We need a crop-spraying drone for contractors who fly all season, own their fleets and pay for every repair. It's a battery-powered multirotor carrying 16 litres, and we expect to sell 2,000 a year. The crews' charging trailers are built round 44.4 V packs and a draw of about 4.4 kW for a ten-minute flight, so work to that. I want 22 kg dry with the battery in. From 1.5 m up it should cover a strip at least 5 m wide. If one motor quits with a full tank, it must still come down under control.

One person has to swap an empty tank and a flat battery inside a minute, without tools, and it mustn't be possible to put either in backwards. They fill from either side of the truck with a 50 mm hose. Between fields it folds by hand, with nothing loose to lose, into a space 1.7 m long, 0.7 m wide and 0.9 m high. It lives in spray mist, dust and wash water. The nozzles will brush the crop, say 20 N, and landings will be hard, say 2 g. A broken arm or motor should be changed beside the field in half an hour with hand tools and no soldering.

Works cost should stay under $3,500 with one battery. We have our own machine shop, press and sheet-metal shop, welding, paint and assembly. Within a day's drive there are foundries, forges, plastics moulders of every sort, composite shops, extruders, rubber and spring makers and electronics assemblers.

---

**What 16 litres asks of the rotors**

The target is 22 + 16 = 38 kg at take-off. My piece-by-piece estimate comes out heavier, near 25 kg dry, so I size for 41 kg, or 402 N.

Four rotors are the cheapest layout, but with one dead the craft tips over. Eight survive easily and cost two more drives and arms. Six can still carry it. With one dead and its opposite idled, four remain in balance at 402/4 = 101 N each. I set full thrust at 150 N per rotor, which leaves room to tilt and steer. Yaw is not solved: as the rotors turn in alternate directions, those four cannot correct it without also tilting the craft.

A 762 mm propeller gives 65 N at 2,560 rpm and 150 N at 3,850. The motors stand so that neighbouring tip circles clear each other by 56 mm or more. The front tips pass 32 mm ahead of the nose.

**Drive and battery**

A direct-drive outrunner needs no gearbox to wear or oil. At 100 rpm/V it would turn at 4,440 rpm unloaded on 44.4 V. At 4.4 kW each drive takes 4,400/6 = 733 W, so its torque is at most 733/268 = 2.7 N·m against 3 rated; at the full 41 kg it comes close to 3. At 150 N the ideal torque is 4.3 N·m. A blade about 70% efficient makes that about 6, which is the motor's peak, so full thrust has no reserve.

The pack holds 44.4 × 22 = 977 Wh, and ten minutes at 4.4 kW takes about 730. Hover draws 100 A and full thrust about 400 A for seconds. The socket is therefore rated 250 A, and 500 A for 30 s, and feeds the distribution board through two 20 × 3 mm copper bars. The main rail has no fuse, so that none can blow in flight; the pack's own board guards it.

**Blades on a budget**

Carbon-filled nylon would be stiffer and allow a thinner root. The cost target favours the glass-filled nylon that many of the other mouldings use. The root is then 12 mm thick, cored from below, and turns on a 10 mm bush between hub and bridge. I estimate a blade's pull at 1,600 N at full thrust, still to be tested. Blades are separate pieces, matched in pairs by weight, so a chipped one costs two mouldings and not a whole propeller.

**Folding into 1.7 × 0.7 m**

If every arm folded down, the side arms would hit the ground: they reach 628 and 610 mm from hinges 501 and 525 mm up. They fold along the body instead, the rear pair above the front pair, into sprung clips. The front and rear arms are shorter, 460 and 410 mm. Swung sideways, the front one would stick out 514 mm from the centreline, so those two fold down.

All six hinges use the same die-cast root and knuckle and the same moulded lock sleeve. One set of tools makes 12,000 of each a year. A crew carries one kind of root and sleeve, though the bonded arms come in four lengths. The sleeve screws along an M45 thread and wedges onto a cone, which takes up wear and leaves no loose pin. It takes 7.5 turns to free.

The longest arm puts 150 × 0.628 = 94 N·m on the hinge. If the knuckle's hollow stem carried it alone, it would see about 43 MPa, against 160 yield. The 35 × 32 mm carbon tube sees 81 N·m/1,268 mm³ = 64 MPa where it leaves the knuckle.

Disc springs and a friction washer hold a folded arm still when dry, with about 3.3 N·m against 1.8 of weight at most; wet, that is to be tested. They do not hold the front or rear arm when level: a 1.1 kg drive at 460 mm already weighs 5.0 N·m against about 3.3 of friction. The crew holds those two while undoing the sleeve. If one slips, the drive drops on a hand or shin, so before release these two hinges must hold a level arm by themselves, wet or dry. With tube and leads that takes about 6 N·m. Still to be worked out is a catch that can be reached with the fairing on, or a friction lining that holds as much when wet.

**One tub for arms, tank and battery**

Plates and spacers need no mould, but they leave the wiring open to spray and add many joints. At 2,000 a year a single moulded tub in glass-filled nylon pays. Its walls are 4 mm, and a 2 mm aluminium deck closes the box.

Nylon creeps under screws, so each arm root stands on four hollow dowels that carry the clamp load through the wall to a backing plate. A full-height fin on each side of the five seats under the deck takes the arm's moment to floor and deck. Deck and leg screws bite in flanged brass inserts.

**Swapping the tank and battery**

A fixed tank would be lighter, but the drone would wait while it is filled. The tank drops through the tub instead. Cut corners on both wells refuse a reversed load, and each load pushes a sprung catch aside as it goes home. A cone guides the tank's self-closing outlet into a floating seal, so the well alone locates the tank.

The tank sits close to the middle: emptying it moves the balance by about 16 × 65/41 = 25 mm, if the dry craft balances at the middle of the rotors. Two necks let it be filled from either side. At this volume rotational moulding suits it better than a costlier blow mould. HDPE, PP and FKM face the chemicals in the tank.

**Spray line**

Pump, flow meter and coupling sit in a tray between the leg braces, joined by short push-in hoses. Two booms hang under the front side motors, with nozzles 122 mm inboard and 165 mm outboard. The outer ones stand 877 mm from the centreline. A 110° fan from 1.5 m is 4.3 m wide, so the strip is 2 × 0.877 + 4.3 = 6.0 m. Both booms fold with their arms.

**Landing**

The legs splay 20° to skids 524 mm apart. A 2 g landing puts 41 × 9.81 × 2/4 = 201 N on each leg, and the brace then pulls 201 × 162/230 = 142 N. Legs, skids and braces are plain sawn tube, cheap to replace, in bolted nylon tees.

**Leads and repairs**

Each arm's power and signal leads run through hinge and tube, with plugs at the board and the flight controller, and three 8 mm plugs at the motor. These pass every hole on the way, so leads are finished on the bench. A motor comes off with four clamp screws; on the two spray arms its push-in hose is pulled first. The arm then follows with its sleeve and pivot screw, after any hose band and any cover over the hinge, and its leads stay behind for the new one. The board's plugs are reached through a hatch under the rear cover.

The ears of the motor's clamp cap are 9 mm thick. At 7 mm I estimate 130 MPa in them when the screws are tight, against 160 yield; at 9 mm it is 130 × (7/9)² = 79 MPa.

**Order of assembly**

Inserts, roots, clips, leg sockets, battery socket and board go into the open tub. Then come landing gear, pump tray and radars, then the arms, leads, drives and booms. Fairing, deck, electronics and covers close it. Tank, battery and catches go in last.

**Check against the brief**

- 16 litres: not yet certain. I estimate 17.3 litres to the brim, only 8% over, so the first moulding must be filled and measured, and the tank enlarged if it falls short.
- 22 kg dry: missed, by about 3 kg on the present estimate. Before release the 3 kg must come off, or the buyer must accept 25 kg dry and nearer 5 kW at the start.
- 44.4 V: met. 4.4 kW for ten minutes: to be tested. It fits 38 kg; at 41 kg the start of a flight needs nearer 5 kW.
- Strip of 5 m: met by geometry at 6.0 m; the pattern under the rotors is to be tested.
- One motor out: to be tested. There is enough thrust, but the four remaining drives run at about 6 × 101/150 = 4 N·m, above the 3 rated, so the descent must be short, and yaw cannot be held by itself. Before release the flight controller must prove that it can land the craft while it turns, or the motors must be canted to win yaw back.
- Folded size: met, about 1.46 × 0.56 × 0.80 m with the tank in.
- Swap without tools, and not backwards: met; the corners are cut 28 mm against 12 on the tank and 18 against none on the battery, with 2 mm of play. Inside a minute: to be tested.
- Filling from either side with a 50 mm hose: met; such a hose is about 60 mm outside, and the strainer's mouth is 71 mm wide, narrowing to 56 at the bottom.
- Folding by hand with nothing loose: missed. Nothing comes off, but the front and rear arms have to be held by the crew; before release their hinges must do it.
- Crop brushing at 20 N: to be tested. Bending alone makes about 4.5 MPa in the boom, but a push on a nozzle also twists it.
- 2 g landing, spray and washing: to be tested.
- Flying all season: not shown. Blade roots and hinges must first survive a season's load cycles on a rig, wet.
- Repair with hand tools and no soldering: met. Half an hour: to be tested.
- $3,500: not costed; that takes quotes for bought parts and tooling before release. Six like hinges, glass-filled blades and sawn-tube landing gear serve it.

The weak spots are the mass and the lack of torque reserve at full thrust, which calls for a stronger motor that weighs no more. The model still has both, it lacks separate yaw control with one motor out, and its front and rear hinges still lack the means to hold a level arm by themselves.

design.py (build123d, millimetres) builds the pieces and their assembly, and ends with product, the parts list, where each made piece names the folder of its shop programs. Its other words: bodies: what moves as one, the first standing still; joins: how the copies of a body hold; joints: a tree, each at 0 in the pose drawn; stops: copies that meet at the end of a range; followers: pushed along until they touch; springs: their two ends; cables: drawn only; order: each copy with the way it comes from, and how far; show: about six seconds of the product at work; limbs: a latch, tab or flap that bends as part of its piece; carries: the load of its use; yearly: how many are made in a year; spec: the ratings, loads, sizes and flows of such a product; drives: what moves each axis; tools: tool points with their payload; balances: it walks, flies, swims or balances. Part 1 of 5:

FILE: design.py
"""Six-rotor crop-spraying drone with a 16 litre plug-in tank. The nose points to -y."""

import math
from functools import cache

from build123d import *


CUT = Mode.SUBTRACT
SIDES = (1, -1)
UP, DOWN = (0, 0, 1), (0, 0, -1)
CLEAR = {3: 3.4, 4: 4.5, 5: 5.5, 6: 6.6}  # clearance holes, ISO 273
PILOT = {2.9: 2.4, 4.2: 3.4}  # pilot holes for thread-forming screws
SHUT_OFF = 3  # draft where the halves of a mould shut on each other

# Centre frame
FRAME_BOTTOM, FRAME_TOP, PROW_TOP = 462, 556, 590
FRAME_HALF, FRAME_WALL, FRAME_FLOOR, FRAME_DRAFT = 120, 4, 3.5, 0.5
FLOOR_TOP = FRAME_BOTTOM + FRAME_FLOOR
PROW_Y, TAIL_Y = -364, 406
FRONT_SEAT, REAR_SEAT, SWEEP = (109, -232), (126, 238), 20
PROW_RAMP = ((-266, FRAME_BOTTOM), (PROW_Y, 514))  # (y, z) of the rising floor
PROW_STEP = ((-335, PROW_TOP), (-290, FRAME_TOP))
TANK_PLAY, BATTERY_PLAY, WELL_WALL, RIB, RIB_HIGH = 2, 2, 2, 2.4, 11
GUIDES, GUIDE_PLAY, GUIDE_LEAD = ((-45, 45), (95, 150)), 0.2, (20, 6)  # x and y of the ribs that centre the battery; length and angle of their lead-in
FIN, FIN_NECK, FIN_AT, FIN_LONG = 3.6, 5.2, 31.5, 45  # a full-height fin each side of an arm's seat takes its moment to the floor and the deck
PILLAR_D, PILLAR_CORE, PILLAR_IN = 14.5, 8.6, 17  # each fin's pillar, and how far it stands in from the seat
PILLAR_IN_CORNER = {(1, 1): 18, (5, -1): 18, (2, -1): 38, (4, 1): 38}  # by arm and side: these keep clear of the side walls
CORNER_FILL = (6.2, 5)  # length and width of the web in the sharp corner between such a fin and the side wall
FRAME_INSERT = (6.4, 9.5, 9.5, 1)  # M5, flanged, so that screws clamp on brass: its hole, 0.5 under the knurl; length, flange and its thickness
KNURL_BITE = 0.1  # a knurled part stands at the root of its knurl, this much over its hole
LEG_BOSS = (15, 10.4)  # a boss round the insert of each leg bolt, tied to the side wall, and the counterbore over the insert's flange
WELL_TOP, WELL_SEAL = FRAME_TOP - 2, (1, 7)  # the battery's well ends on a foam gasket under the deck: its edges, out from the well
CROSS_WALL_Y, WALL_NOTCH = -283, 8.5  # it shuts the tub off from the open prow; depth of the front leads' notch to its centre
FLOOR_RIBS = [((0, -247), (0, -139)), *(((-x, y), (x, y)) for x, y in ((59, -247), (81, -188), (70.5, 204), (76, 252.5), (86, 322))),
              *(((s * a, b), (s * c, d)) for a, b, c, d in ((70, 204, 98, 194), (FIN_AT, 204, FIN_AT, 364), (84, -70, 117, -70), (84, -10, 117, -10), (76, 40, 117, 40)) for s in SIDES)]
DRAIN_D = 5  # one in every cell between the ribs, and four in the battery's well
DRAINS = [*((0, y) for y in (-256, 228, 287, 350)),
          *((s * x, y) for x, y in ((30, -218), (30, -165), (100, -40), (100, 15), (60, 51), (30, 80), (68, 125), (100, 160), (72, 232), (66, 287), (52, 345)) for s in SIDES)]
PROW_DRAINS = [(x, CROSS_WALL_Y - 6) for x in (-58, 0, 58)]
DECK, DECK_FRONT, DECK_SHY = 2, -285, 0.6  # its edge keeps inside the frame's rim, clear of the rear roots
DECK_HOLE = 6.5  # for M5, wide enough for the scatter of the moulded frame over 600 mm
DECK_TOP = FRAME_TOP + DECK
HATCHES = ((-34, -222, 34, -200), (-58, 217, 58, 307))  # the second gives a hand room at the arms' plugs
GROMMETS, GROMMET_HOLE = ((66, -170), (62, 189)), 16

# Arms, anticlockwise from the nose: seat on the frame, heading, height, reach to the motor, roll of the hinge, propeller's angle
ARMS = [((0, PROW_Y), -90, 556, 460, -90, 6),
        (FRONT_SEAT, -SWEEP, 501, 628, -4, 79),
        (REAR_SEAT, SWEEP, 525, 610, 176, -61),
        ((0, TAIL_Y), 90, 502, 410, -90, 0),
        ((-REAR_SEAT[0], REAR_SEAT[1]), 180 - SWEEP, 525, 610, 4, 38),
        ((-FRONT_SEAT[0], FRONT_SEAT[1]), 180 + SWEEP, 501, 628, 184, 111)]
ARM_NAMES = ("front", "front right", "rear right", "rear", "rear left", "front left")
SPRAY_ARMS = (1, 5)
TUBE_D, TUBE_BORE, TUBE_START, TUBE_SHORT = 35, 32, 62, 51

# Folding joint: x along the arm from the pivot's station; it opens toward +y
ROOT_BACK, ROOT_FRONT, ROOT_SHUT, ROOT_OPEN, ROOT_HALF = -24, 38, -27, 24, 34
ROOT_ROOM = (-17, -26, 32, 26)  # x0, z0, x1, z1
CHEEK_STEP = (12, 18, 3.5)  # the cheeks are thick from the back wall to past the pivot, where they bear the thrust, and thin out between these stations by this much
ROOT_BOLTS, DRIVER_WAY = [(a * 17.5, b * 20.5) for a in SIDES for b in SIDES], 5.5  # M5, driven through holes in the root's front wall
ROOT_DOWEL, DOWEL_SEAT = (5.3, 10, 6), (10.1, 2)  # hollow dowels locate the root and keep the screws' load off the nylon wall
ROOT_STOP, CABLE_WAY, CAST_DRAFT, STOCK = -11, 16, 1.5, 0.6
PIVOT_OFFSET, PIVOT_D, CHEEK_LAND, LAND_CUTTER = 10, 8, 26.5, 10  # the cheeks are milled flat inside, round the pivot
CHEEK_SEAT = (16.5, 32)  # diameter and floor of the recess round each end of the pivot
PIVOT_BOLT, PIVOT_BUSH = (65, 13, 3.5, 6, 11), 10  # a shoulder screw, so that every bush runs on a ground shank: shoulder's length, head and its height, thread and its length; the eye's bushes
# Two disc springs press the eye on a friction washer with 1000 N, through the upper bush: 3.3 N m holds a folded arm, whose weight gives 1.8 at most
CHEEK_BUSH, FRICTION_WASHER, DISC_SPRINGS = (10, 8, 15, 1), (10.2, 16, 2), (8.2, 16, 2)  # bush: diameter, length, flange and its thickness
NOSE_END, NOSE_D, NOSE_TAPER, NOSE_BORE = 53, 45.5, 3, 31  # the cone that the sleeve wedges onto
LOCK_THREAD, LOCK_PITCH, LOCK_END, LOCK_RELIEF = 45, 2, 81, 36  # M45 x 2
STEM_FILLET, LOCK_TAKE_UP = 3, 3.2  # the sleeve can run on by the take-up before anything but the cone stops it
LOCK_START = NOSE_END + STEM_FILLET + 0.3
STEM_D, STEM_TAIL, STEM_SEAT, EYE_D, EYE_BORE = 30.9, 0, 30, 17, 10  # the stem ends at the eye, so that the leads wrap only its round barrel
EYE_HALF = CHEEK_LAND - FRICTION_WASHER[2]
SOCKET_D, SOCKET_END, SOCKET_BORE, PIN_D = 42, 90, 35.1, 4
PIN_AT, PIN_HOLE = (74, 3), PIN_D + 0.1  # off centre, so that the tube goes in one way only
LOCK_RING = (57, 38.3, 2.7)  # station, root and width of the O-ring's groove in the sleeve's lip, clear of the thread
BACKING, BACKING_R, BACKING_NUT = (51, 57, 3), 6, 6.4
SLEEVE_START, SLEEVE_LONG, SLEEVE_D, SLEEVE_RIB_D, SLEEVE_RIBS, SLEEVE_RIB_LONG = 42, 60, 50, 53, 30, 41
SLEEVE_BORE, SLEEVE_LIP, SLEEVE_WAIST = 42.6, 36, (51, 56)
FOLDS = (111, 105.15, 107.63, 111, 107.63, 105.15)

# Stowage clips: x out from the frame's side, y up
CLIP_REACH, CLIP_RISE, CLIP_BORE, CLIP_GAP, CLIP_RIM, CLIP_THICK, CLIP_TIP = 58, 14, 36.6, 35.4, 6, 16, 25
CLIP_BARB = 50  # the springing jaw wraps the tube to this angle from the mouth's centre line
CLIP_FOOT, CLIP_BOLT = (4, 22, 36), 12.5
CLIP_INSERT = (5.6, FRAME_WALL - 0.2, 9, 1.5)  # M4, its flange inside the wall: hole, length of the barrel, flange and its thickness
CLIP_POCKETS = ([(4.5, -6.8), (14, -6.9), (14, 7.2), (4.5, 6.9)], [(16, -7), (24, -7.1), (24, 7.8), (16, 7.3)], [(26, -7.2), (46, -7.7), (35, 1), (26, 1)], [(26, 3), (34, 3), (33, 17), (26, 9)],
                [(64.5, 35.6), (64.5, 33.6), (70, 30.6), (80, 34), (80, 35.6)])
CLIP_JAW_POCKETS = (((59, -7.1), (69, -6.8)), ((71, -6.7), (81, -7.1)), ((54, 35), (62.5, 34.9)))
CLIPS = ((-150, 538.95, 1), (160, 488.7, -1))

# Rotor drive: origin on the motor's axis at the tube's height, the tube toward -x
MOTOR_D, BASE_TOP, BASE_BOTTOM, BASE_WALL = 88, 9, -12, 3
TOWER_D, TOWER_TOP, STATOR_SEAT, TOWER_STEP, TOWER_BORE, TOWER_WAIST = 34, 35, 13, 37, 21, 20
BEARING = (12, 24, 6)  # 6901
BEARING_AT, BEARING_SEAT = (BASE_TOP - BASE_WALL, TOWER_TOP - BEARING[2]), BEARING[1] - 0.01  # M7
CLAMP_END, CLAMP_D, CLAMP_GAP, CLAMP_EAR, BASE_EAR = -92, 41, 1, 9, 10
CLAMP_SCREWS = [(x, s * 22) for x in (-82, -72) for s in SIDES]  # close to the tube, so that tightening them does not bend the ears
TUBE_PEG = (-71.5, 5, 3)  # station, diameter and height of the peg that clocks the base on its tube
COVER_SCREWS = [(a * 26, b * 26) for a in SIDES for b in SIDES]
COVER_DEEP, COVER_WALL, COVER_FLOOR = 5, 2, 2.8
MOUNT_SCREWS = [(17.5, 0), (0, 17.5), (-17.5, 0), (0, -17.5)]
LAMP_AT, LAMP_SEAT = -38, -21.5
BASE_NECK = [(-28, 33), (-42, 24.5), (-47.5, 23.8), (-47.5, -23.8), (-42, -24.5), (-28, -33)]
LEAD_WAY, PHASE_R, PHASE_HOLE, PHASE_ANGLES = (-3, 13), 23, 6, (90, 210, 330)
# Each drive plugs into its arm's lead by three single plugs, slim enough for every hole on the lead's way. They are mated outside the tube's mouth and pushed in with a foam bung.
DRIVE_PLUG, DRIVE_PLUG_AT, DRIVE_PLUG_LANES = (8, 21, 5.5, 11), -90, ((5, -3.2), (-5, -3.2), (0, 5.6))  # sleeve and its length, pin and its length; station of the joint; plus, minus and signal
BUNG = (TUBE_BORE + 1, 5, DRIVE_PLUG[0] - 0.6)  # diameter, thickness and holes
# Cooling air enters by the cover, washes the controller, rises through the base and the windings, and is thrown out by the bell's vanes
COVER_VENTS, BASE_VENTS, VENT_ANGLES = (29, 6, 50), (35.3, 5.4, 50), (0, 90, 270)  # radius, width and sweep of the slots
FAN_WAYS, FAN_WIDE, FAN_START = 12, 12, 27
STATOR_D, STATOR_HIGH, SLOTS, POLES, AIR_GAP = 81, 20, 36, 42, 0.35
RING_BOTTOM, RING_TOP, RING_BORE = 10, 37, 85.4
BELL_TOP, BELL_EDGE, BELL_FLAT, FAN_TOP, BELL_UNDER, BELL_SPIGOT, BELL_COLLAR = 44, 41.5, 48, 39.5, 36.5, (81, 34), 15.5
SHAFT_SEAT, SHAFT_HEAD, SHAFT_END = 13, (16, 3), 6.5  # the end screw clamps bell, inner rings and spacer as one stack
BEARING_SPACER = (12.1, 15, BEARING_AT[1] - BEARING_AT[0] - BEARING[2])  # matched to the tower's shoulders within 0.02
HUB_SCREWS = [(a * 10, b * 13) for a in SIDES for b in SIDES]
HUB_WIDE, HUB_BOSS, HUB_PLATE, HUB_EAR, POST_AT, POST_D = 20, 24, 48, (46, 50.5), 22.5, 10
HUB_RIB = (4, 5)  # width and height of the rib from post to post; the boss rises with it
# A blade pulls 710 N in hover and 1600 N at full thrust; with flapping, its bore then bears 21 and 48 MPa, and the corners of its pocket 26 and 58
BLADE_PIVOT, BLADE_ROOT, BLADE_EYE, EYE_DRAFT = 40, 12, 22, 0.5
EYE_BEVEL = (16, 4.8)  # the eye's faces run out into the shank without a notch: their diameter, and the rim's half height
BUSH_D, BUSH_PLAY, BLADE_WASHER = 10, 0.25, 1
# A pocket cores the shank out from below, where it carries least: station, half width and height of its floor at each end; the boss left round the bore
SHANK_POCKET, EYE_BOSS = ((0, 6.5, 2), (30, 7.8, -2)), 14.4
BLADE_Z = HUB_EAR[1] + BLADE_WASHER + BLADE_ROOT / 2
BRIDGE_Z = 2 * BLADE_Z - HUB_EAR[1]
BRIDGE_PLATE, BRIDGE_HIGH = 3.5, 7
# 30 x 11 inch blade: station from the pivot, leading and trailing edge, thickness, pitch angle, camber. A pair gives 65 N at 2560 rpm and 150 N at 3850.
BLADE = [(1, 10.5, -10.5, 11, 0, 0), (11, 11.5, -11.5, 10, 0, -0.5), (21, 12.6, -13.8, 7.2, 5, -0.3), (34, 15.4, -21, 5.7, 14, 1.1), (50, 19, -30, 5.2, 19, 2.3), (72, 21, -34, 4.6, 20, 3.2),
         (100, 21.5, -33, 4.3, 17.5, 3.4), (140, 21, -30, 4, 14, 3.3), (190, 19.5, -26, 3.6, 11, 3), (240, 17, -22, 3, 9.2, 2.6),
         (285, 14, -18.5, 2.5, 8, 2.1), (315, 11, -16, 2.1, 7.3, 1.7), (331, 7.5, -14.5, 1.8, 7, 1.3), (341, 2, -13.5, 1.5, 6.8, 0.8)]
BLADE_LAND, SHANK_LANDS = 0.8, {1: 5.8, 11: 5.4, 21: 3.2, 34: 1.3}  # thickness of the edges; by station where the shank swells into the eye
AEROFOIL = (0, 0.04, 0.12, 0.28, 0.5, 0.75, 1), (0, 0.52, 0.84, 1, 0.86, 0.5, 0)  # shares of the chord, and of the thickness there
OVAL = (0, 0.05, 0.2, 0.5, 0.8, 0.95, 1), (0, 0.45, 0.9, 1, 0.9, 0.45, 0)  # the same for the shank
BLADE_FOLD = (112.4, 112.8)  # folding back and forward, to the hub's post
BLADE_SWING = {2: -5.5}

# Nose fairing and covers: half outlines (x, z) at stations y, for the rear cover (x, y) at heights z
FAIRING = ((-435, ((80, 620), (83, 561), (78, 503))), (-423, ((86, 620), (91, 561), (84, 499))), (-267, ((114, 620), (113, 535), (104, 457))))
FAIRING_WALL, PANEL_Y, PANEL = 2.5, -429, (-70, 512, 70, 597)
VENTS, VENT = (54, 64, 75.5), (4.5, 514, 556)
ARM_SLOT = 56  # it runs right through the floor, so that the fairing lifts off the fitted arm
FAIRING_BOLTS = [(s * 41, z) for z in (530, 572) for s in SIDES]
COVER_RIM = ((-435, 608), (-215, 538))  # (y, z) of the sloping seam
NOSE_COVER = ((-437, ((0, 614), (78, 612), (83, 606), (84, 590))), (-189, ((0, 660), (70, 646), (126, 568), (129, 520))))
SHELL, COVER_TAB = 2.2, (43, 590)
NOSE_WELLS = [(s * 106, -216) for s in SIDES]
# Each cover has a skirt that closes its bay on a foam gasket: half centre lines
NOSE_SEAL, REAR_SEAL = ((85, -281), (94, -261), (94, -190.8)), ((131.5, 210), (110, 270), (45.5, 402))
SEAL_WIDE, SEAL_FREE, SEAL_TOP, SKIRT, SKIRT_DRAFT = 7, 3, DECK_TOP + 2, 1.3, 0.5
REAR_COVER = ((SEAL_TOP, ((130, 197), (188, 238), (172, 288), (54, 416))), (604, ((76, 206), (98, 240), (88, 282), (42, 368))))  # its wings roof the rear hinges
REAR_WELLS = [(s * x, y) for x, y in ((78, 228), (48, 344)) for s in SIDES]
GNSS_Y, GNSS_HOLE, GNSS_MAST, MAST_RIBS = 330, 12.1, 120, (14, 8)  # the mast keeps the compass 250 from the bus bars; offset and height of the ribs under it
GNSS_PEG, GNSS_STUD, GNSS_WASHERS = (14.5, 4, 2), 13, (2.5, 0.5)  # a peg on the cover, ahead of the stud, sets the compass's heading: offset, diameter, height; a plain and a wave washer keep the nut tight

# Tank
TANK_WALL, TANK_R, TANK_BOTTOM, TANK_TOP, TANK_HALF, TANK_FRONT, TANK_BACK, NECK_Y = 3, 7, 280, 752, 151, -186, 45, -60
TANK_FACETS = [((0, TANK_FRONT, 752), (0, TANK_FRONT, 600), (72, -175, 745)),
               ((72, -175, 745), (76, -174, 647), (151, -108, 702)),
               ((76, -174, 647), (151, -108, 702), (151, -124, 577)),
               ((151, -100, 580), (151, 0, 580), (131, 0, DECK_TOP)),
               ((60, -100, 750), (60, 0, 750), (151, 0, 703)),
               ((0, TANK_FRONT, 750), (72, -175, 742), (0, -160, 754)),
               ((151, 12, 600), (151, 12, 700), (118, TANK_BACK, 600)),
               ((0, TANK_BACK, 722), (50, TANK_BACK, 722), (0, 5, TANK_TOP))]
SUMP, SUMP_CORNER, TANK_KEY = (80, -135, 35), 12, 28  # half width, front, back; the back corners are cut further, so that the well refuses a reversed tank
SUMP_FACETS = [((SUMP[0], y + way * cut, 300), (SUMP[0], y + way * cut, 500), (SUMP[0] - cut, y, 300)) for y, way, cut in zip(SUMP[1:], SIDES, (SUMP_CORNER, TANK_KEY))]
HANDLE = (57, -100, -20, 792)  # half width, front, back, top
HANDLE_FACETS = [((57, -90, 774), (57, -30, 774), (42, -30, 792))]
GRIP, GRIP_WEB, TANK_BLEND = (-40, 756, 40, 774), 20, 1.5
LEDGE, LEDGE_TOP = (112, 61), 576
NECK_AT, NECK_TILT, NECK_D, FILLER_HOLE = (113.5, 741), 26, 103, 80
NECK_THREAD, NECK_PITCH, NECK_BORE, NECK_SEAT, NECK_RELIEF, NECK_TOP = 102, 3, 93, 10, (98, 14.5), 29
CAP_D, CAP_RIB_D, CAP_RIBS, CAP_BOTTOM, CAP_UNDER, CAP_TOP, CAP_BOSS, CAP_RELIEF = 108, 115, 12, 15, 30.6, 33.6, (28, 39), (102.6, 26)
RING_D, RING_HIGH, RING_LUG, RING_WINDOW, VENT_HOLE = 108, 12.5, 60, (28, 5), 6
OUTLET_Y, OUTLET_HOLE, SPIGOT_D, SPIGOT_END = -98, 30, 16, 240
TANK_FEET, TANK_FOOT = [(s * 56, y) for y in (-112, 4) for s in SIDES], (24, 16, 44, 2.6)  # the tank stands on them, its outlet clear of the ground: top, sole, height, wall

# Battery and its socket
BATTERY, BATTERY_KEY, BATTERY_LEAD = (-78, 66, 78, 170, 690), 18, 6  # cut front corners key the pack, and a chamfer leads it in
BATTERY_FEET, BATTERY_FOOT = [(s * 58, y) for y in (96, 154) for s in SIDES], (10, 3)
BATTERY_BOTTOM = FLOOR_TOP + BATTERY_FOOT[1]
# The socket's potted base lies under the floor on a gasket. Its pins come up inside the battery's foot, which roofs them and presses a seal round each;
# its terminals come up in the dry bay, under boots. The well's back wall runs unbroken between the two.
CONTACT_Y, TERMINAL_Y, CONTACT_D, CONTACT_TOP, CONTACT_SEAL, TERMINAL_D = 150, 189, 10, 510, (19, 2), 14
CONTACTS, SOCKET_SCREWS = [(s * 14, CONTACT_Y) for s in SIDES], [(s * 38, y) for y in (CONTACT_Y, TERMINAL_Y) for s in SIDES]
SOCKET_TOP, TERMINAL_STEP, SOCKET_PLAY = 492, 478, 1.5
SOCKET_TOWERS = [(-26, y - 10, 26, y + 10) for y in (CONTACT_Y, TERMINAL_Y)]
SOCKET_BASE, SOCKET_THICK, SOCKET_SUNK, SOCKET_GASKET = (-46, 133, 46, 206), 10, 7, (1.5, 1)  # its screws are sunk; gasket: free and fitted
BOOT_WALL, BOOT_SKIRT = 1.3, 3.5

# Sprung catches, one for the battery and one for the tank: x toward the load from the housing's mouth, z up from the deck
LATCH_AT, LATCH_HOUSING, LATCH_WALL, LATCH_BOSS = (91, 100), (76, 9.5, 27, 12), 2.6, (10.6, 14)  # housing: length, inner and outer side, height
LATCH_SCREWS = [(x, -13) for x in (-26, -50)]
LATCH_BAR, LATCH_FLANGE, LATCH_PLAY = (-33, -3, 8, 8.5), (11, 14, 2.2), 0.3  # bar: back, front, width, height; flange: length, width, thickness
LATCH_STROKE, LATCH_TONGUE, LATCH_HEAD, LATCH_RAMP, LATCH_GAP = 19, 15, (-23, 30, 43), 32, 0.5  # head: back, floor of the finger's notch, top
LATCH_SPRING = (0.8, 8, 18, 52, 40)  # wire, outside, coils, free and fitted length: 6 N shut, 17 N open

# Landing gear
SKID_X, SKID_Z, SKID_Y, LEG_SPLAY, LEG_Y, BRACE_Z = 262, 16, (-320, 280), 20, (-142, 100), 232
LEG_D, SKID_D, BRACE_D, GEAR_WALL, TEE_WALL, TEE_GAP = 25, 20, 18, 1.2, 3, 0.5
LEG_TOP = (FRAME_BOTTOM - SKID_Z) / math.cos(math.radians(LEG_SPLAY))
LEG_BRACE = (BRACE_Z - SKID_Z) / math.cos(math.radians(LEG_SPLAY))
LEG_FOOT, LEG_PIN, LEG_BOLT, LEG_SOCKET = 11, 30, 28, (32.5, 50, 4.5)  # socket: diameter, length, flange
LEG_LIMITER = (8, 14, 1)  # a flanged sleeve takes each bolt's preload through the socket to the frame's insert: its hole, flange and its thickness
BRACE_HALF, TEE_EAR, TEE_BOSS = 165, 5, 12
BRACE_PIN, BRACE_GUSSET = 160, [(-21, 17), (-34, 11), (-18, 9)]  # a bolt pins each end of the brace in its tee
BRACE_LUG, LUG_D, LUG_BOSS = (17.6, 9), 7, 10  # a small ear outside the leg: out from its axis, and up along it
BRACE_EARS, SKID_EARS = [(-40, s * 16.5) for s in SIDES], [(s * 20, 34) for s in SIDES]
PAD_LONG, PAD_BORE, PAD_GROOVES, PAD_DISH = 62, SKID_D - 0.4, (9, 16, 23), (20, 0.6)

# Pump tray and radars
TRAY_HALF, TRAY_BOTTOM, TRAY_TOP, TRAY_WALL, TRAY_DRAFT, TRAY_BOLT = 75, 220, 272, 2.2, 0.5, 22
TRAY_FLOOR = TRAY_BOTTOM + TRAY_WALL
PUMP_AT, PUMP_D, PUMP_FEET = (-8, -46, 249), 52, [(s * 24, y) for y in (45, 100) for s in SIDES]
METER_AT, METER_HALF, COUPLING_SCREW, COUPLING_REACH = (39, 34), 25, 17, 30
SUCTION_D, PUSH_IN, HOSE_BORE = 12, {12: 17, 8: 14}, {12: 8, 8: 5}  # by a hose's diameter: how deep it goes into a push-in port, and its bore
FUNNEL, THROAT, COUPLING_SEAL = (48, 268), (23, 256), (248, 6)  # the cone finds the spigot, and the seal floats 3 each way, so that the well alone locates the tank
BRACKET_Y, BRACKET_T, BRACKET_R, BRACKET_HALF, BRACKET_TOP, BRACKET_FOOT, BRACKET_END, BRACKET_CORNER = LEG_Y[0] - BRACE_D / 2, 2, 3, 42, 296, 206, -80, 8
RADAR_Z, RADAR_SCREWS, TERRAIN_Y = 257, [(s * 37, z) for z in (-15, 20) for s in SIDES], -116
TERRAIN_SCREWS = [(s * 24, TERRAIN_Y) for s in SIDES]
ANTENNA_AT, SPLITTER_AT, SPLITTER_DROP = (82, -242), (90, -212), 25

# Spray booms, in the motor's frame: x outward, y of the outline is up
MOUNT_TOP = BASE_BOTTOM - COVER_DEEP
MOUNT_D, MOUNT_HIGH, MOUNT_END, MOUNT_WALL, MOUNT_DRAIN, BOOM_PIN = 46, 12, -60, 2.5, 6, -48
BOOM_NOZZLES, NOZZLE_TOP, NOZZLE_NECK, NOZZLE_PLAY, BOOM_END = (-122, 165), -194, 13, 0.3, 13
BOOM_HALF, BOOM_WALL, BOOM_DRAFT = 11, 2, 1.5
BOOM_FOOT = -5  # the stem leans inward
BOOM = [(-9.5, -22), (-9.5, -62), (BOOM_FOOT - 12.5, -166), (BOOM_FOOT - 18, -174), (-110, NOZZLE_TOP), (-134, NOZZLE_TOP), (-134, NOZZLE_TOP - BOOM_END), (-104, NOZZLE_TOP - BOOM_END),
        (-99, -209), (BOOM_FOOT, -189), (140, -209), (145, NOZZLE_TOP - BOOM_END), (177, NOZZLE_TOP - BOOM_END), (177, NOZZLE_TOP), (153, NOZZLE_TOP), (BOOM_FOOT + 18, -174), (BOOM_FOOT + 12.5, -166),
        (9.5, -62), (9.5, -22)]
BOOM_SCREWS = [(-92, -198.8), (BOOM_FOOT, -179), (60, -189.3), (130, -199.2), (-2, -105)]
BOOM_TEE, TEE_LUG = (BOOM_FOOT, -164), 10  # the screw of the hose tee, and how far the tee stands above it
BOOM_CLIP, CLIP_HOLE = (BOOM_FOOT, -121), 4  # the clip that leads the hose into the tee snaps into the front shell
HOSE_D, BAND_AT, BAND_WIDE, BAND_SCREW, BAND_HOSE = 8, 262, 9, -23, -32.5

# Electronics: centre, length, width, height
AVIONICS = {"Flight controller": (0, -252, 73, 46, 19), "Power module": (-57, -249, 39, 54, 13), "Radio receiver": (57.5, -250, 36, 52, 14), "CAN hub": (0, 332, 60, 38, 14)}
CASE_FOOT, PORT_PITCH, PORT_ROWS = 2, 12, (6.5, 14)  # the flight controller has a second row of sockets
BOARD_Y, BOARD_Z, BOARD, BOARD_CORNER, BOARD_HOLE = 262, 485, (110, 84, 2), 4, 3.2
BOARD_TOP = BOARD_Z + BOARD[2]
BOARD_HOLES = [(a * 49, b * 36) for a in SIDES for b in SIDES]
BOARD_PLUGS = ((-36, -10), (36, -26), (36, -10), (36, 6), (-36, 6), (-36, -26))  # an XT90 for each arm
BOARD_SPURS = ((-28, 31), (28, 31))  # an XT30 for the power module and one for the pump
BUS_BAR, BUS_JOG, BUS_END = (20, 3), (222, 240), 278  # one bar is soldered on each face of the board; they close up over one another, so that their fields cancel
XT90, XT30 = (11, 6, 21.4, 10.2, 30), (5, 2.7, 10.2, 5.2, 20)  # pitch of the pins, their holes, and the length, width and height of a mated pair
XT90_SOCKET = (17, 10, 1.2)  # height of the half on the board, and the depth and wall of its mouth


def level(z):
    return Plane.XY.offset(z)


def across(y):
    """The plane at y, drawn in (x, z); depths run toward -y."""
    return Plane.XZ.offset(-y)


def along(x):
    """The plane at x, drawn in (y, z); depths run toward +x."""
    return Plane.YZ.offset(x)


def tan(angle):
    return math.tan(math.radians(angle))


def around(r, angle, centre=(0, 0)):
    return centre[0] + r * math.cos(math.radians(angle)), centre[1] + r * math.sin(math.radians(angle))


def box(x0, y0, x1, y1, grow=0):
    return [(x0 - grow, y0 - grow), (x1 + grow, y0 - grow), (x1 + grow, y1 + grow), (x0 - grow, y1 + grow)]


def keyed(x0, y0, x1, y1, front=0, back=0):
    """A rectangle with its front or back corners cut."""
    return list(dict.fromkeys([(x0, y0 + front), (x0 + front, y0), (x1 - front, y0), (x1, y0 + front), (x1, y1 - back), (x1 - back, y1), (x0 + back, y1), (x0, y1 - back)]))


def hexagon(flats):
    return [around(flats / math.sqrt(3), 60 * k) for k in range(6)]


def mirrored(half):
    return [*half, *((-x, y) for x, y in reversed(half) if x)]


def strip(a, b, width):
    n = (Vector(b) - Vector(a)).normalized().rotate(Axis.Z, 90) * width / 2
    return [tuple(p)[:2] for p in (Vector(a) - n, Vector(b) - n, Vector(b) + n, Vector(a) + n)]


def inset(outline, by):
    """The outline with every side moved inward."""
    corners = [Vector(p) for p in outline]
    hand = math.copysign(1, sum(a.cross(b).Z for a, b in zip(corners, corners[1:] + corners[:1])))
    normals = [(b - a).normalized().rotate(Axis.Z, 90 * hand) for a, b in zip(corners, corners[1:] + corners[:1])]
    return [tuple(p + (m + n) * by / (1 + m.dot(n)))[:2] for p, m, n in zip(corners, normals[-1:] + normals, normals)]


def polygon(outline, r=0):
    with BuildSketch() as sketch:
        Polygon(*outline, align=None)
        if r:
            fillet(sketch.vertices(), r)
    return sketch.face()


def prism(outline, on, depth, draft=0, r=0):
    """An outline, or a sketch, extruded from a plane; draft narrows it as it goes."""
    sketch = polygon(outline, r) if isinstance(outline, list) else outline
    if depth < 0:
        sketch, on = sketch.mirror(Plane.XZ), Plane(on.origin, x_dir=on.x_dir, z_dir=-on.z_dir)
    with BuildPart() as feature:
        extrude(sketch if sketch.normal_at().Z > 0 else -sketch, abs(depth), taper=draft)
    return feature.part.moved(on.location)


def rod(at, way, d, length, draft=0):
    """A cylinder from a point along a direction; draft narrows it as it goes."""
    on = Plane(at, z_dir=way)
    return Solid.make_cone(d / 2, d / 2 - length * tan(draft), length, on) if draft else Solid.make_cylinder(d / 2, length, on)


def pad(outline, on, depth, draft=0, r=0, mode=Mode.ADD):
    add(prism(outline, on, depth, draft, r), mode=mode)


def peg(at, way, d, length, draft=0, mode=Mode.ADD):
    add(rod(at, way, d, length, draft), mode=mode)


def drill(holes):
    """Cuts holes, each given as (mouth, direction, diameter, depth)."""
    add([rod(*hole) for hole in holes], mode=CUT)


def turned(profile, on=Plane.XY, mode=Mode.ADD):
    """Revolves a profile of (diameter, height) about the plane's normal."""
    section = Plane(on.origin, x_dir=on.x_dir, z_dir=-on.y_dir) * polygon([(d / 2, h) for d, h in profile])
    revolve(section, Axis(on.origin, on.z_dir), mode=mode)


def faceted(half, y0, y1, z0, z1, facets, by):
    """A block, alike left and right, trimmed by planes through three points; every face is moved in by `by`."""
    centre = Vector(0, (y0 + y1) / 2, (z0 + z1) / 2)
    with BuildPart() as block:
        with Locations(centre):
            Box(2 * (half - by), y1 - y0 - 2 * by, z1 - z0 - 2 * by)
        for points in facets:
            for s in SIDES:
                a, b, c = (Vector(s * x, y, z) for x, y, z in points)
                normal = (b - a).cross(c - a)
                split(bisect_by=Plane(a, z_dir=normal * math.copysign(1, normal.dot(a - centre))).offset(-by), keep=Keep.BOTTOM)
    return block.part


def slope(a, b):
    """The plane through two (y, z) points, square to the side view, facing up."""
    normal = Vector(0, a[1] - b[1], b[0] - a[0])
    return Plane((0, *a), x_dir=(1, 0, 0), z_dir=normal if normal.Z > 0 else -normal)


def spot(at, way=UP):
    return Plane(at, z_dir=way).location


def point(place, *p):
    return tuple((place * Pos(*p)).position)


def heading(place, *v):
    return tuple(Vector(point(place, *v)) - place.position)


# Where the arms, legs and necks stand. The arms are square to the frame's drafted walls, and rise to level under thrust.
ARM = [Pos(*seat, PROW_TOP) * Rot(Z=turn) * Rot(Y=FRAME_DRAFT) * Pos(-ROOT_BACK, 0, z - PROW_TOP) for seat, turn, z, *_ in ARMS]
HINGE = [arm * Rot(X=row[4]) for arm, row in zip(ARM, ARMS)]
MOTOR = [arm * Pos(row[3], 0, 0) for arm, row in zip(ARM, ARMS)]
ROTOR = [motor * Rot(Z=row[5] - row[1]) for motor, row in zip(MOTOR, ARMS)]
BLADE_AT = [ROTOR[k // 2] * Rot(Z=180 * k) * Pos(BLADE_PIVOT, 0, 0) * Rot(Z=BLADE_SWING.get(k, 0)) for k in range(12)]
BOOM_AT = [MOTOR[k] for k in SPRAY_ARMS]
NOZZLE_AT = [boom * Pos(x, 0, NOZZLE_TOP) * Rot(Z=180 * (x < 0)) for boom in BOOM_AT for x in BOOM_NOZZLES]
GEAR = [Pos(s * SKID_X, y, SKID_Z) * Rot(Z=90 - 90 * s) for y in LEG_Y for s in SIDES]
LEG = [gear * Rot(Y=-LEG_SPLAY) for gear in GEAR]
LEG_HEAD = [leg * Pos(0, 0, LEG_TOP) for leg in LEG]
BRACE_TEE = [leg * Pos(0, 0, LEG_BRACE) * Rot(Y=LEG_SPLAY) for leg in LEG]
SKID_TEE = [leg * Rot(Z=90) for leg in LEG]
NECK = [Pos(s * NECK_AT[0], NECK_Y, NECK_AT[1]) * Rot(Z=90 - 90 * s) * Rot(Y=NECK_TILT) for s in SIDES]
CLIP = [Pos(s * FRAME_HALF, y, PROW_TOP) * Rot(Z=90 - 90 * s) * Rot(Y=FRAME_DRAFT) * Pos(0, 0, z - PROW_TOP) * Rot(X=90 * rise) for y, z, rise in CLIPS for s in SIDES]
LATCH = [Pos(s * LATCH_AT[0], LATCH_AT[1] + s * LATCH_HOUSING[0] / 2, DECK_TOP) * Rot(Z=90 * s) for s in SIDES]
BULKHEAD = Pos(0, PROW_Y, PROW_TOP) * Rot(X=FRAME_DRAFT) * Pos(0, 0, -PROW_TOP)
LEG_BOLTS = [point(head, 0, s * LEG_BOLT, 0)[:2] for head in LEG_HEAD for s in SIDES]

REAR_CORNER = around(-FIN_AT - FRAME_WALL / 2, 90 + SWEEP, REAR_SEAT)
FRAME_PLAN = mirrored([(52, PROW_Y), around(-36, 90 - SWEEP, FRONT_SEAT), (FRAME_HALF, FRONT_SEAT[1] + (FRAME_HALF - FRONT_SEAT[0]) / tan(SWEEP)),
                       (FRAME_HALF, REAR_CORNER[1] - (REAR_CORNER[0] - FRAME_HALF) * tan(SWEEP)), REAR_CORNER, around(36, 90 + SWEEP, REAR_SEAT), (48, TAIL_Y)])
FRAME_RIM = [(-430, 620), (-430, PROW_TOP), *PROW_STEP, (430, FRAME_TOP), (430, 620)]
BATTERY_PLAN = keyed(*BATTERY[:4], front=BATTERY_KEY)
TANK_WELL, BATTERY_WELL = inset(keyed(-SUMP[0], SUMP[1], SUMP[0], SUMP[2], back=TANK_KEY), -TANK_PLAY), inset(BATTERY_PLAN, -BATTERY_PLAY)


def behind_seat(k, side, depth):
    """A point on the fin to one side of the k-th arm's seat."""
    seat, turn, *_ = ARMS[k]
    return around(-depth, turn, around(side * FIN_AT, turn + 90, seat))


FINS = [(k, s) for k in range(1, 6) for s in SIDES]
SEAT_PILLARS = [behind_seat(k, s, PILLAR_IN_CORNER.get((k, s), PILLAR_IN)) for k, s in FINS]
LATCH_PILLARS = [point(latch, *p, 0)[:2] for latch in LATCH for p in LATCH_SCREWS]
PILLARS = SEAT_PILLARS + LATCH_PILLARS
LEG_INSERT_TOP = FRAME_BOTTOM + FRAME_INSERT[1]
FLOOR_HOLES = [*((p, FRAME_INSERT[0]) for p in LEG_BOLTS), (SPLITTER_AT, CLEAR[3]), *(((s * ANTENNA_AT[0], ANTENNA_AT[1]), CLEAR[6]) for s in SIDES),
               *((p, GROMMET_HOLE) for p in GROMMETS), *((p, DRAIN_D) for p in DRAINS)]
FRAME_HOLES = [*((point(h, ROOT_BACK, *p), heading(h, -1, 0, 0), d, FRAME_WALL + 0.5) for h in HINGE for p, d in (*((b, ROOT_DOWEL[1]) for b in ROOT_BOLTS), ((0, 0), CABLE_WAY))),
               *((point(c, 0, 0, s * CLIP_BOLT), heading(c, -1, 0, 0), CLIP_INSERT[0], FRAME_WALL + 0.5) for c in CLIP for s in SIDES),
               *((point(BULKHEAD, x, 0, z), heading(BULKHEAD, 0, 1, 0), CLEAR[4], FRAME_WALL + 0.5) for x, z in FAIRING_BOLTS)]


def frame_body(by=0, r=5):
    """The tub's outside, or with `by` the room in it."""
    floor = min(by, FRAME_FLOOR)
    with BuildPart() as body:
        pad(inset(FRAME_PLAN, by), level(PROW_TOP), FRAME_BOTTOM + floor - PROW_TOP, FRAME_DRAFT, r=r)
        split(bisect_by=slope(*PROW_RAMP).offset(floor))
    return body.part


def floor_openings():
    """The two ways up for the battery's socket, and the drains in the prow's sloping floor."""
    return [*(prism(box(*tower, 0.6), level(FRAME_BOTTOM), FRAME_FLOOR, SHUT_OFF, r=3.5) for tower in SOCKET_TOWERS), *(rod((*p, FRAME_BOTTOM), UP, DRAIN_D + 2, 20, SHUT_OFF) for p in PROW_DRAINS)]


def corner_fill(k, side):
    """Blunts the sharp corner where a fin meets the side wall."""
    root, tip = (Vector(behind_seat(k, side, depth)) for depth in (0, FIN_LONG))
    meet = root + (tip - root) * (math.copysign(FRAME_HALF - FRAME_WALL / 2, root.X) - root.X) / (tip.X - root.X)
    way = (tip - root).normalized() - Vector(0, root.Y).normalized()
    return strip(meet, meet + way.normalized() * CORNER_FILL[0], CORNER_FILL[1])


def wall_notch(grow=0):
    with BuildSketch() as notch:
        with Locations((0, FRAME_TOP - WALL_NOTCH)):
            Circle(GROMMET_HOLE / 2 + grow)
        add(polygon(mirrored([(GROMMET_HOLE / 2 + grow, FRAME_TOP - WALL_NOTCH), (GROMMET_HOLE / 2 + grow + 0.3, FRAME_TOP)])))
        split(bisect_by=across(FRAME_TOP))
    return notch.face()


def battery_guides():
    (xs, ys), (lead, angle), (x0, y0, x1, y1, _) = GUIDES, GUIDE_LEAD, BATTERY
    reach, straight = BATTERY_PLAY + 2, WELL_TOP - lead - FLOOR_TOP
    with BuildPart() as guides:
        for ends in (*(((x, y0 - reach), (x, y1 + reach)) for x in xs), *(((x0 - reach, y), (x1 + reach, y)) for y in ys)):
            pad(strip(*ends, 3), level(FLOOR_TOP), WELL_TOP - FLOOR_TOP, FRAME_DRAFT)
        pad(box(x0, y0, x1, y1, GUIDE_PLAY), level(FLOOR_TOP), straight, -FRAME_DRAFT, mode=CUT)
        pad(box(x0, y0, x1, y1, GUIDE_PLAY + straight * tan(FRAME_DRAFT)), level(FLOOR_TOP + straight), lead, -angle, mode=CUT)
    return guides.part


@cache
def frame_moulding():
    high, rooted = FRAME_TOP - FRAME_BOTTOM, FLOOR_TOP - 1
    lean, (insert_d, insert_long, flange_d, flange) = high * tan(FRAME_DRAFT), FRAME_INSERT
    with BuildPart() as webs:
        for ends in (*((behind_seat(k, s, 0), behind_seat(k, s, FIN_LONG)) for k, s in FINS), *(((x, y), (math.copysign(FRAME_HALF, x), y)) for x, y in LATCH_PILLARS),
                     ((-FRAME_HALF, CROSS_WALL_Y), (FRAME_HALF, CROSS_WALL_Y))):
            pad(strip(*ends, FIN), level(rooted), FRAME_TOP - rooted, FRAME_DRAFT)
        for (k, s), pillar in zip(FINS, SEAT_PILLARS):
            pad(strip(behind_seat(k, s, 0), pillar, FIN_NECK), level(rooted), FRAME_TOP - rooted, FRAME_DRAFT)
        for k, s in PILLAR_IN_CORNER:
            pad(corner_fill(k, s), level(rooted), FRAME_TOP - rooted, FRAME_DRAFT)
        for s in SIDES:
            pad(strip((s * FIN_AT, PROW_Y), (s * FIN_AT, CROSS_WALL_Y + 1), FIN + 0.4), level(rooted), PROW_TOP - rooted, FRAME_DRAFT)
        for x, y in LEG_BOLTS:
            pad(strip((x, y), (math.copysign(FRAME_HALF, x), y), FIN), level(rooted), RIB_HIGH + 1, 1)
        pad(wall_notch(), across(CROSS_WALL_Y + FIN), 2 * FIN, mode=CUT)
        add(frame_body(FRAME_WALL / 2, 3.5), mode=Mode.INTERSECT)
    with BuildPart() as frame:
        add(frame_body())
        add(frame_body(FRAME_WALL, 2.5), mode=CUT)
        add(webs.part)
        add([prism(strip(a, b, RIB), level(rooted), RIB_HIGH + 1, 1) for a, b in FLOOR_RIBS])
        add([prism(inset(TANK_WELL, -WELL_WALL - lean - 0.4), level(FRAME_BOTTOM), high, FRAME_DRAFT, r=12),
             prism(inset(BATTERY_WELL, -WELL_WALL - 2 * lean), level(FRAME_BOTTOM), WELL_TOP - FRAME_BOTTOM, FRAME_DRAFT, r=11),
             *(rod((*p, rooted), UP, LEG_BOSS[0], RIB_HIGH + 1, 1) for p in LEG_BOLTS),
             *(rod((*p, rooted), UP, PILLAR_D, FRAME_TOP - rooted, 0.6) for p in PILLARS),
             *(rod((x, BOARD_Y + y, rooted), UP, 7, BOARD_Z - rooted, 1) for x, y in BOARD_HOLES)])
        add([prism(inset(TANK_WELL, -lean), level(FRAME_BOTTOM), high, FRAME_DRAFT, r=9), prism(inset(BATTERY_WELL, -lean), level(FRAME_TOP), FLOOR_TOP - FRAME_TOP, FRAME_DRAFT, r=8)], mode=CUT)
        add([battery_guides(), *(rod((*p, rooted), UP, 9, 15, 1) for p in SOCKET_SCREWS)])
        add(floor_openings(), mode=CUT)
        drill([*(((*p, FRAME_BOTTOM), UP, PILLAR_CORE, high - insert_long - 5, 0.6) for p in PILLARS),
               *(((*p, FRAME_TOP), DOWN, d, deep) for p in PILLARS for d, deep in ((insert_d, insert_long + 2), (flange_d, flange))),
               *(((*p, z), UP, d, RIB_HIGH + 1, draft) for p in LEG_BOLTS for z, d, draft in ((FRAME_BOTTOM, insert_d, 0), (LEG_INSERT_TOP - flange, LEG_BOSS[1], -1))),
               *(((x, BOARD_Y + y, BOARD_Z), DOWN, PILOT[2.9], 16, 0.5) for x, y in BOARD_HOLES), *(((*p, FRAME_BOTTOM), UP, PILOT[4.2] + 0.1, 14.5, 0.5) for p in SOCKET_SCREWS)])
        pad(FRAME_RIM, along(-200), 400, mode=CUT)
        drill(((*p, FRAME_BOTTOM), UP, d, FRAME_FLOOR) for p, d in FLOOR_HOLES)
    return frame.part


@cache
def make_centre_frame():
    with BuildPart() as frame:
        add(frame_moulding())
        drill(FRAME_HOLES)
    return frame.part


def avionics_screws(name):
    x, y, long, wide, _ = AVIONICS[name]
    return [(x + s * (long / 2 - 7), y + s * (wide / 2 - 7)) for s in SIDES]


AVIONICS_SCREWS = [p for name in AVIONICS for p in avionics_screws(name)]
DECK_HOLES = [*((p, DECK_HOLE) for p in PILLARS), *((p, 5.4) for p in NOSE_WELLS + REAR_WELLS), *((p, 4.2) for p in AVIONICS_SCREWS)]


@cache
def make_deck_plate():
    with BuildPart() as deck:
        with BuildSketch():
            add(polygon(inset(FRAME_PLAN, DECK_SHY), 5))
            add(polygon(box(-200, DECK_FRONT, 200, TAIL_Y + 10)), mode=Mode.INTERSECT)
            for opening, r in ((inset(TANK_WELL, -0.5), 9), (inset(BATTERY_WELL, -1), 8), *((box(*hatch, 0.5), 6) for hatch in HATCHES)):
                add(polygon(opening, r), mode=CUT)
            for p, d in DECK_HOLES:
                with Locations(p):
                    Circle(d / 2, mode=CUT)
        extrude(amount=DECK)
    return deck.part


def nose_diameter(x):
    return NOSE_D + 2 * (NOSE_END - x) * tan(NOSE_TAPER)

@cache
def root_casting():
    (back, _, front, half), (thick_end, thin_start, step) = ROOT_ROOM, CHEEK_STEP
    cheek = [(back, half), (thick_end, half), (thin_start, half + step), (front, half + step)]
    room = [*((x, -z) for x, z in cheek), *reversed(cheek)]
    with BuildPart() as root:
        outline = box(ROOT_BACK - STOCK, -ROOT_HALF, ROOT_FRONT, ROOT_HALF)
        pad(outline, across(0), -ROOT_SHUT, 0.5, r=3.5)
        pad(outline, across(0), -ROOT_OPEN, 0.5, r=3.5)
        pad([(ROOT_FRONT - 7, ROOT_SHUT - 1), (ROOT_FRONT + 1, ROOT_SHUT - 1), (ROOT_FRONT + 1, ROOT_SHUT + 7)], level(-40), 80, mode=CUT)
        with BuildPart(mode=Mode.ADD):
            d = nose_diameter(ROOT_FRONT) + STOCK
            turned([(0, ROOT_FRONT - 2), (d, ROOT_FRONT - 2), (d, NOSE_END + STOCK), (0, NOSE_END + STOCK + 1)], along(0))
            split(bisect_by=across(PIVOT_OFFSET))
        pad(inset(room, -0.3), across(ROOT_OPEN), ROOT_OPEN - ROOT_SHUT - 4.5, 0.75, r=1.5, mode=CUT)
        pad(box(ROOT_ROOM[0] - 2, -2.5, ROOT_STOP + 0.6, 2.5), across(ROOT_SHUT + 3), ROOT_SHUT + 3 - ROOT_OPEN, 0.75)
        peg((ROOT_ROOM[2] - 2, 0, 0), (1, 0, 0), NOSE_BORE - 2 * STOCK, 30, mode=CUT)
        flare = NOSE_BORE / 2 + 0.1
        pad([(0, -flare), (30, -flare - 0.8), (30, flare + 0.8), (0, flare)], along(ROOT_ROOM[2] - 2), 30, mode=CUT)
    return root.part


ROOT_PIVOT = ((0, PIVOT_OFFSET, ROOT_HALF), DOWN, CHEEK_BUSH[0], 2 * ROOT_HALF)
ROOT_HOLES = [((ROOT_BACK, 0, 0), (1, 0, 0), CABLE_WAY, 16),
              *(((ROOT_BACK, y, z), (1, 0, 0), d, deep) for y, z in ROOT_BOLTS for d, deep in ((DRIVER_WAY, ROOT_FRONT - ROOT_BACK), DOWEL_SEAT))]


@cache
def make_arm_root():
    start = ROOT_FRONT + 0.5
    with BuildPart() as root:
        add(root_casting())
        split(bisect_by=along(ROOT_BACK))
        turned([(nose_diameter(start), start), (nose_diameter(NOSE_END - 0.5), NOSE_END - 0.5), (NOSE_D - 1, NOSE_END), (NOSE_BORE + 1, NOSE_END), (NOSE_BORE, NOSE_END - 0.5),
                (NOSE_BORE, ROOT_ROOM[2] - 1), (0, ROOT_ROOM[2] - 1), (0, 60), (60, 60), (60, start)], along(0), CUT)
        with BuildSketch(across(ROOT_OPEN)):
            with Locations(*((0, s * (CHEEK_LAND - LAND_CUTTER / 2)) for s in SIDES)):
                SlotCenterToCenter(EYE_D, LAND_CUTTER)
        extrude(amount=ROOT_OPEN, mode=CUT)
        drill([ROOT_PIVOT, *ROOT_HOLES, *(((0, PIVOT_OFFSET, s * CHEEK_SEAT[1]), (0, 0, s), CHEEK_SEAT[0], ROOT_HALF) for s in SIDES)])
    return root.part


@cache
def make_backing_plate():
    with BuildPart() as plate:
        with BuildSketch():
            RectangleRounded(*BACKING[:2], BACKING_R)
            Circle(CABLE_WAY / 2, mode=CUT)
            with Locations(*ROOT_BOLTS):
                Circle(BACKING_NUT / 2, mode=CUT)
        extrude(amount=BACKING[2])
    return plate.part


def knuckle_core():
    with BuildPart() as core:
        turned([(0, STEM_TAIL - 3), (20.6, STEM_TAIL - 3), (22.5, TUBE_START - STOCK - 1), (32.4, TUBE_START - STOCK + 1.2), (34.3, SOCKET_END + STOCK + 1), (0, SOCKET_END + STOCK + 1)], along(0))
        pad(box(PIVOT_OFFSET - EYE_D / 2 - 0.3, -20, 20, 20), along(STEM_TAIL - 3), EYE_D / 2 - STEM_TAIL + 3, 1.5, mode=CUT)
    return core.part


@cache
def knuckle_casting():
    with BuildPart() as knuckle:
        turned([(0, STEM_TAIL - 1), (STEM_D - 0.4, STEM_TAIL + 1), (STEM_D - 0.4, STEM_SEAT), (STEM_D + 2 * STOCK, STEM_SEAT + 2), (STEM_D + 2 * STOCK, NOSE_END),
                (STEM_D + 2 * STEM_FILLET, LOCK_START - 2 * STOCK), (LOCK_THREAD + STOCK, LOCK_START - STOCK), (LOCK_THREAD + STOCK, LOCK_END), (SOCKET_D + 2 * STOCK, LOCK_END + 1), (SOCKET_D + 2 * STOCK, SOCKET_END + STOCK),
                (0, SOCKET_END + STOCK + 1)], along(0))
        for way in (UP, DOWN):
            peg((0, PIVOT_OFFSET, 0), way, EYE_D, EYE_HALF, CAST_DRAFT)
            peg((0, PIVOT_OFFSET, EYE_HALF * way[2]), (0, 0, -way[2]), EYE_BORE - 0.8, EYE_HALF, 1.5, CUT)
        add(knuckle_core(), mode=CUT)
    return knuckle.part


KNUCKLE_EYE, KNUCKLE_PIN = ((0, PIVOT_OFFSET, EYE_HALF), DOWN, EYE_BORE, 2 * EYE_HALF), ((*PIN_AT, LOCK_THREAD / 2), DOWN, PIN_HOLE, LOCK_THREAD)


@cache
def make_arm_knuckle():
    with BuildPart() as knuckle:
        add(knuckle_casting())
        turned([(STEM_D, STEM_SEAT), (STEM_D, LOCK_START), (LOCK_THREAD, LOCK_START), (LOCK_THREAD, LOCK_END - 1.5), (SOCKET_D, LOCK_END),
                (SOCKET_D, SOCKET_END - 1.5), (SOCKET_D - 3, SOCKET_END), (SOCKET_BORE + 1, SOCKET_END), (SOCKET_BORE, SOCKET_END - 0.5), (SOCKET_BORE, TUBE_START),
                (0, TUBE_START), (0, 100), (50, 100), (50, STEM_SEAT)], along(0), CUT)
        fillet(knuckle.edges().filter_by(GeomType.CIRCLE).sort_by_distance((LOCK_START, 0, STEM_D / 2))[0], STEM_FILLET)
        drill([KNUCKLE_EYE, KNUCKLE_PIN])
    return knuckle.part


SLEEVE_CONE, SLEEVE_SHOULDER = (x + LOCK_TAKE_UP - SLEEVE_START for x in (NOSE_END, SOCKET_END))
SLEEVE_INSIDE = [(nose_diameter(SLEEVE_START), 0), (nose_diameter(SLEEVE_START + SLEEVE_CONE), SLEEVE_CONE), (LOCK_THREAD, SLEEVE_CONE), (LOCK_THREAD, LOCK_RELIEF), (NOSE_D, LOCK_RELIEF),
                 (NOSE_D, LOCK_RELIEF + 4.5), (SLEEVE_BORE, LOCK_RELIEF + 4.5), (SLEEVE_BORE, SLEEVE_SHOULDER - 1), (SLEEVE_BORE - 2, SLEEVE_SHOULDER)]


@cache
def sleeve_moulding():
    waist, bead = SLEEVE_WAIST
    with BuildPart() as sleeve:
        turned([(nose_diameter(SLEEVE_START) - 0.8, 0), (SLEEVE_D + 0.4, 0), (SLEEVE_D - 0.6, SLEEVE_RIB_LONG + 1), (46.5, waist), (42.5, waist + 2), (42.5, bead - 1), (45, bead), (44.5, SLEEVE_LONG - 1),
                (42.5, SLEEVE_LONG), (SLEEVE_LIP + 0.3, SLEEVE_LONG), (SLEEVE_LIP, SLEEVE_SHOULDER), (SLEEVE_BORE - 2.6, SLEEVE_SHOULDER), (SLEEVE_BORE - 0.6, SLEEVE_SHOULDER - 1), (SLEEVE_BORE + 0.1, SLEEVE_CONE),
                (NOSE_D - 1, SLEEVE_CONE - 1)])
        with BuildPart(mode=Mode.PRIVATE) as rib:
            pad(box(SLEEVE_D / 2 - 1.5, -1.6, SLEEVE_RIB_D / 2 + 0.2, 1.6), Plane.XY, SLEEVE_RIB_LONG, 0.6)
            chamfer(rib.edges().group_by(Axis.Z)[-1].sort_by(Axis.X)[-1], 1)
        with PolarLocations(0, SLEEVE_RIBS):
            add(rib.part)
    return sleeve.part


@cache
def make_lock_sleeve():
    at, root_d, wide = LOCK_RING
    with BuildPart() as sleeve:
        add(sleeve_moulding())
        turned([(0, 0), *SLEEVE_INSIDE, (0, SLEEVE_SHOULDER)], mode=CUT)
        peg((0, 0, at - wide / 2), UP, root_d, wide, mode=CUT)
    return sleeve.part


@cache
def make_arm_tube(reach):
    """It has a hole for the motor base's peg under each arm that it may serve."""
    at, d, _ = TUBE_PEG
    with BuildPart() as tube:
        turned([(TUBE_BORE, TUBE_START), (TUBE_D, TUBE_START), (TUBE_D, reach - TUBE_SHORT), (TUBE_BORE, reach - TUBE_SHORT)], along(0))
        peg((*PIN_AT, 30), DOWN, PIN_HOLE, 60, mode=CUT)
        drill(((reach + at, 0, 0), heading(Rot(X=-roll), *DOWN), d, TUBE_D) for *_, long, roll, _ in ARMS if long == reach)
    return tube.part


@cache
def make_plug_bung():
    d, thick, hole = BUNG
    with BuildPart() as bung:
        with BuildSketch():
            Circle(d / 2)
            with Locations(*DRIVE_PLUG_LANES):
                Circle(hole / 2, mode=CUT)
        extrude(amount=thick)
    return bung.part


@cache
def make_stowage_clip():
    centre, outer = (CLIP_REACH, CLIP_RISE), CLIP_BORE / 2 + CLIP_RIM
    thick, high, long = CLIP_FOOT
    inner, mouth = CLIP_BORE / 2, CLIP_GAP / 2
    upper, lower = ([(CLIP_REACH + x, CLIP_RISE + s * y) for x, y in ((0, outer), (CLIP_TIP - 10, outer - 0.6), (CLIP_TIP, outer - 0.4), (CLIP_TIP, mouth + 1.2), *face)]
                    for s, face in zip(SIDES, ([around(inner, CLIP_BARB)], [(CLIP_TIP - 9, mouth), (0, inner)])))
    with BuildSketch() as jaws:
        with BuildLine():
            Polyline(around(outer, 150, centre), (24, 10), (1, 9), (1, -9), *lower)
            ThreePointArc(lower[-1], around(inner, 180, centre), upper[-1])
            Polyline(*reversed(upper))
            ThreePointArc(upper[0], around(outer, 120, centre), around(outer, 150, centre))
        make_face()
    with BuildPart() as clip:
        for s in SIDES:
            pad(jaws.face(), Plane.XY, s * CLIP_THICK / 2, 1)
            pad([(0, -high / 2), (thick, -high / 2), (thick, high / 2), (0, high / 2)], Plane.XY, s * long / 2, 0.6)
        add([prism(pocket, level(CLIP_THICK / 2), 2.5 - CLIP_THICK, 1, r=0.8) for pocket in CLIP_POCKETS], mode=CUT)
        rim_pockets = [[around(outer - CLIP_RIM / 2, angle + 10 * s, centre) for s in SIDES] for angle in range(120, 260, 27)]
        add([prism(strip(*ends, 2.2), level(CLIP_THICK / 2), 2.5 - CLIP_THICK, 1) for ends in (*rim_pockets, *CLIP_JAW_POCKETS)], mode=CUT)
        drill(((0, 0, s * CLIP_BOLT), (1, 0, 0), CLEAR[4], thick) for s in SIDES)
    return clip.part


def tube_seat():
    with BuildPart() as seat:
        turned([(0, CLAMP_END - 2), (TUBE_D, CLAMP_END - 2), (TUBE_D, -TUBE_SHORT), (0, 1 - TUBE_SHORT)], along(0))
    return seat.part


def air_slots(sizes, z, thick):
    """Curved slots up through a floor."""
    r, wide, sweep = sizes
    with BuildPart() as slots:
        with BuildSketch(level(z)):
            for angle in VENT_ANGLES:
                SlotArc(Edge.make_circle(r, start_angle=-sweep / 2, end_angle=sweep / 2).rotate(Axis.Z, angle), wide)
        extrude(amount=thick, taper=CAST_DRAFT)
    return slots.part
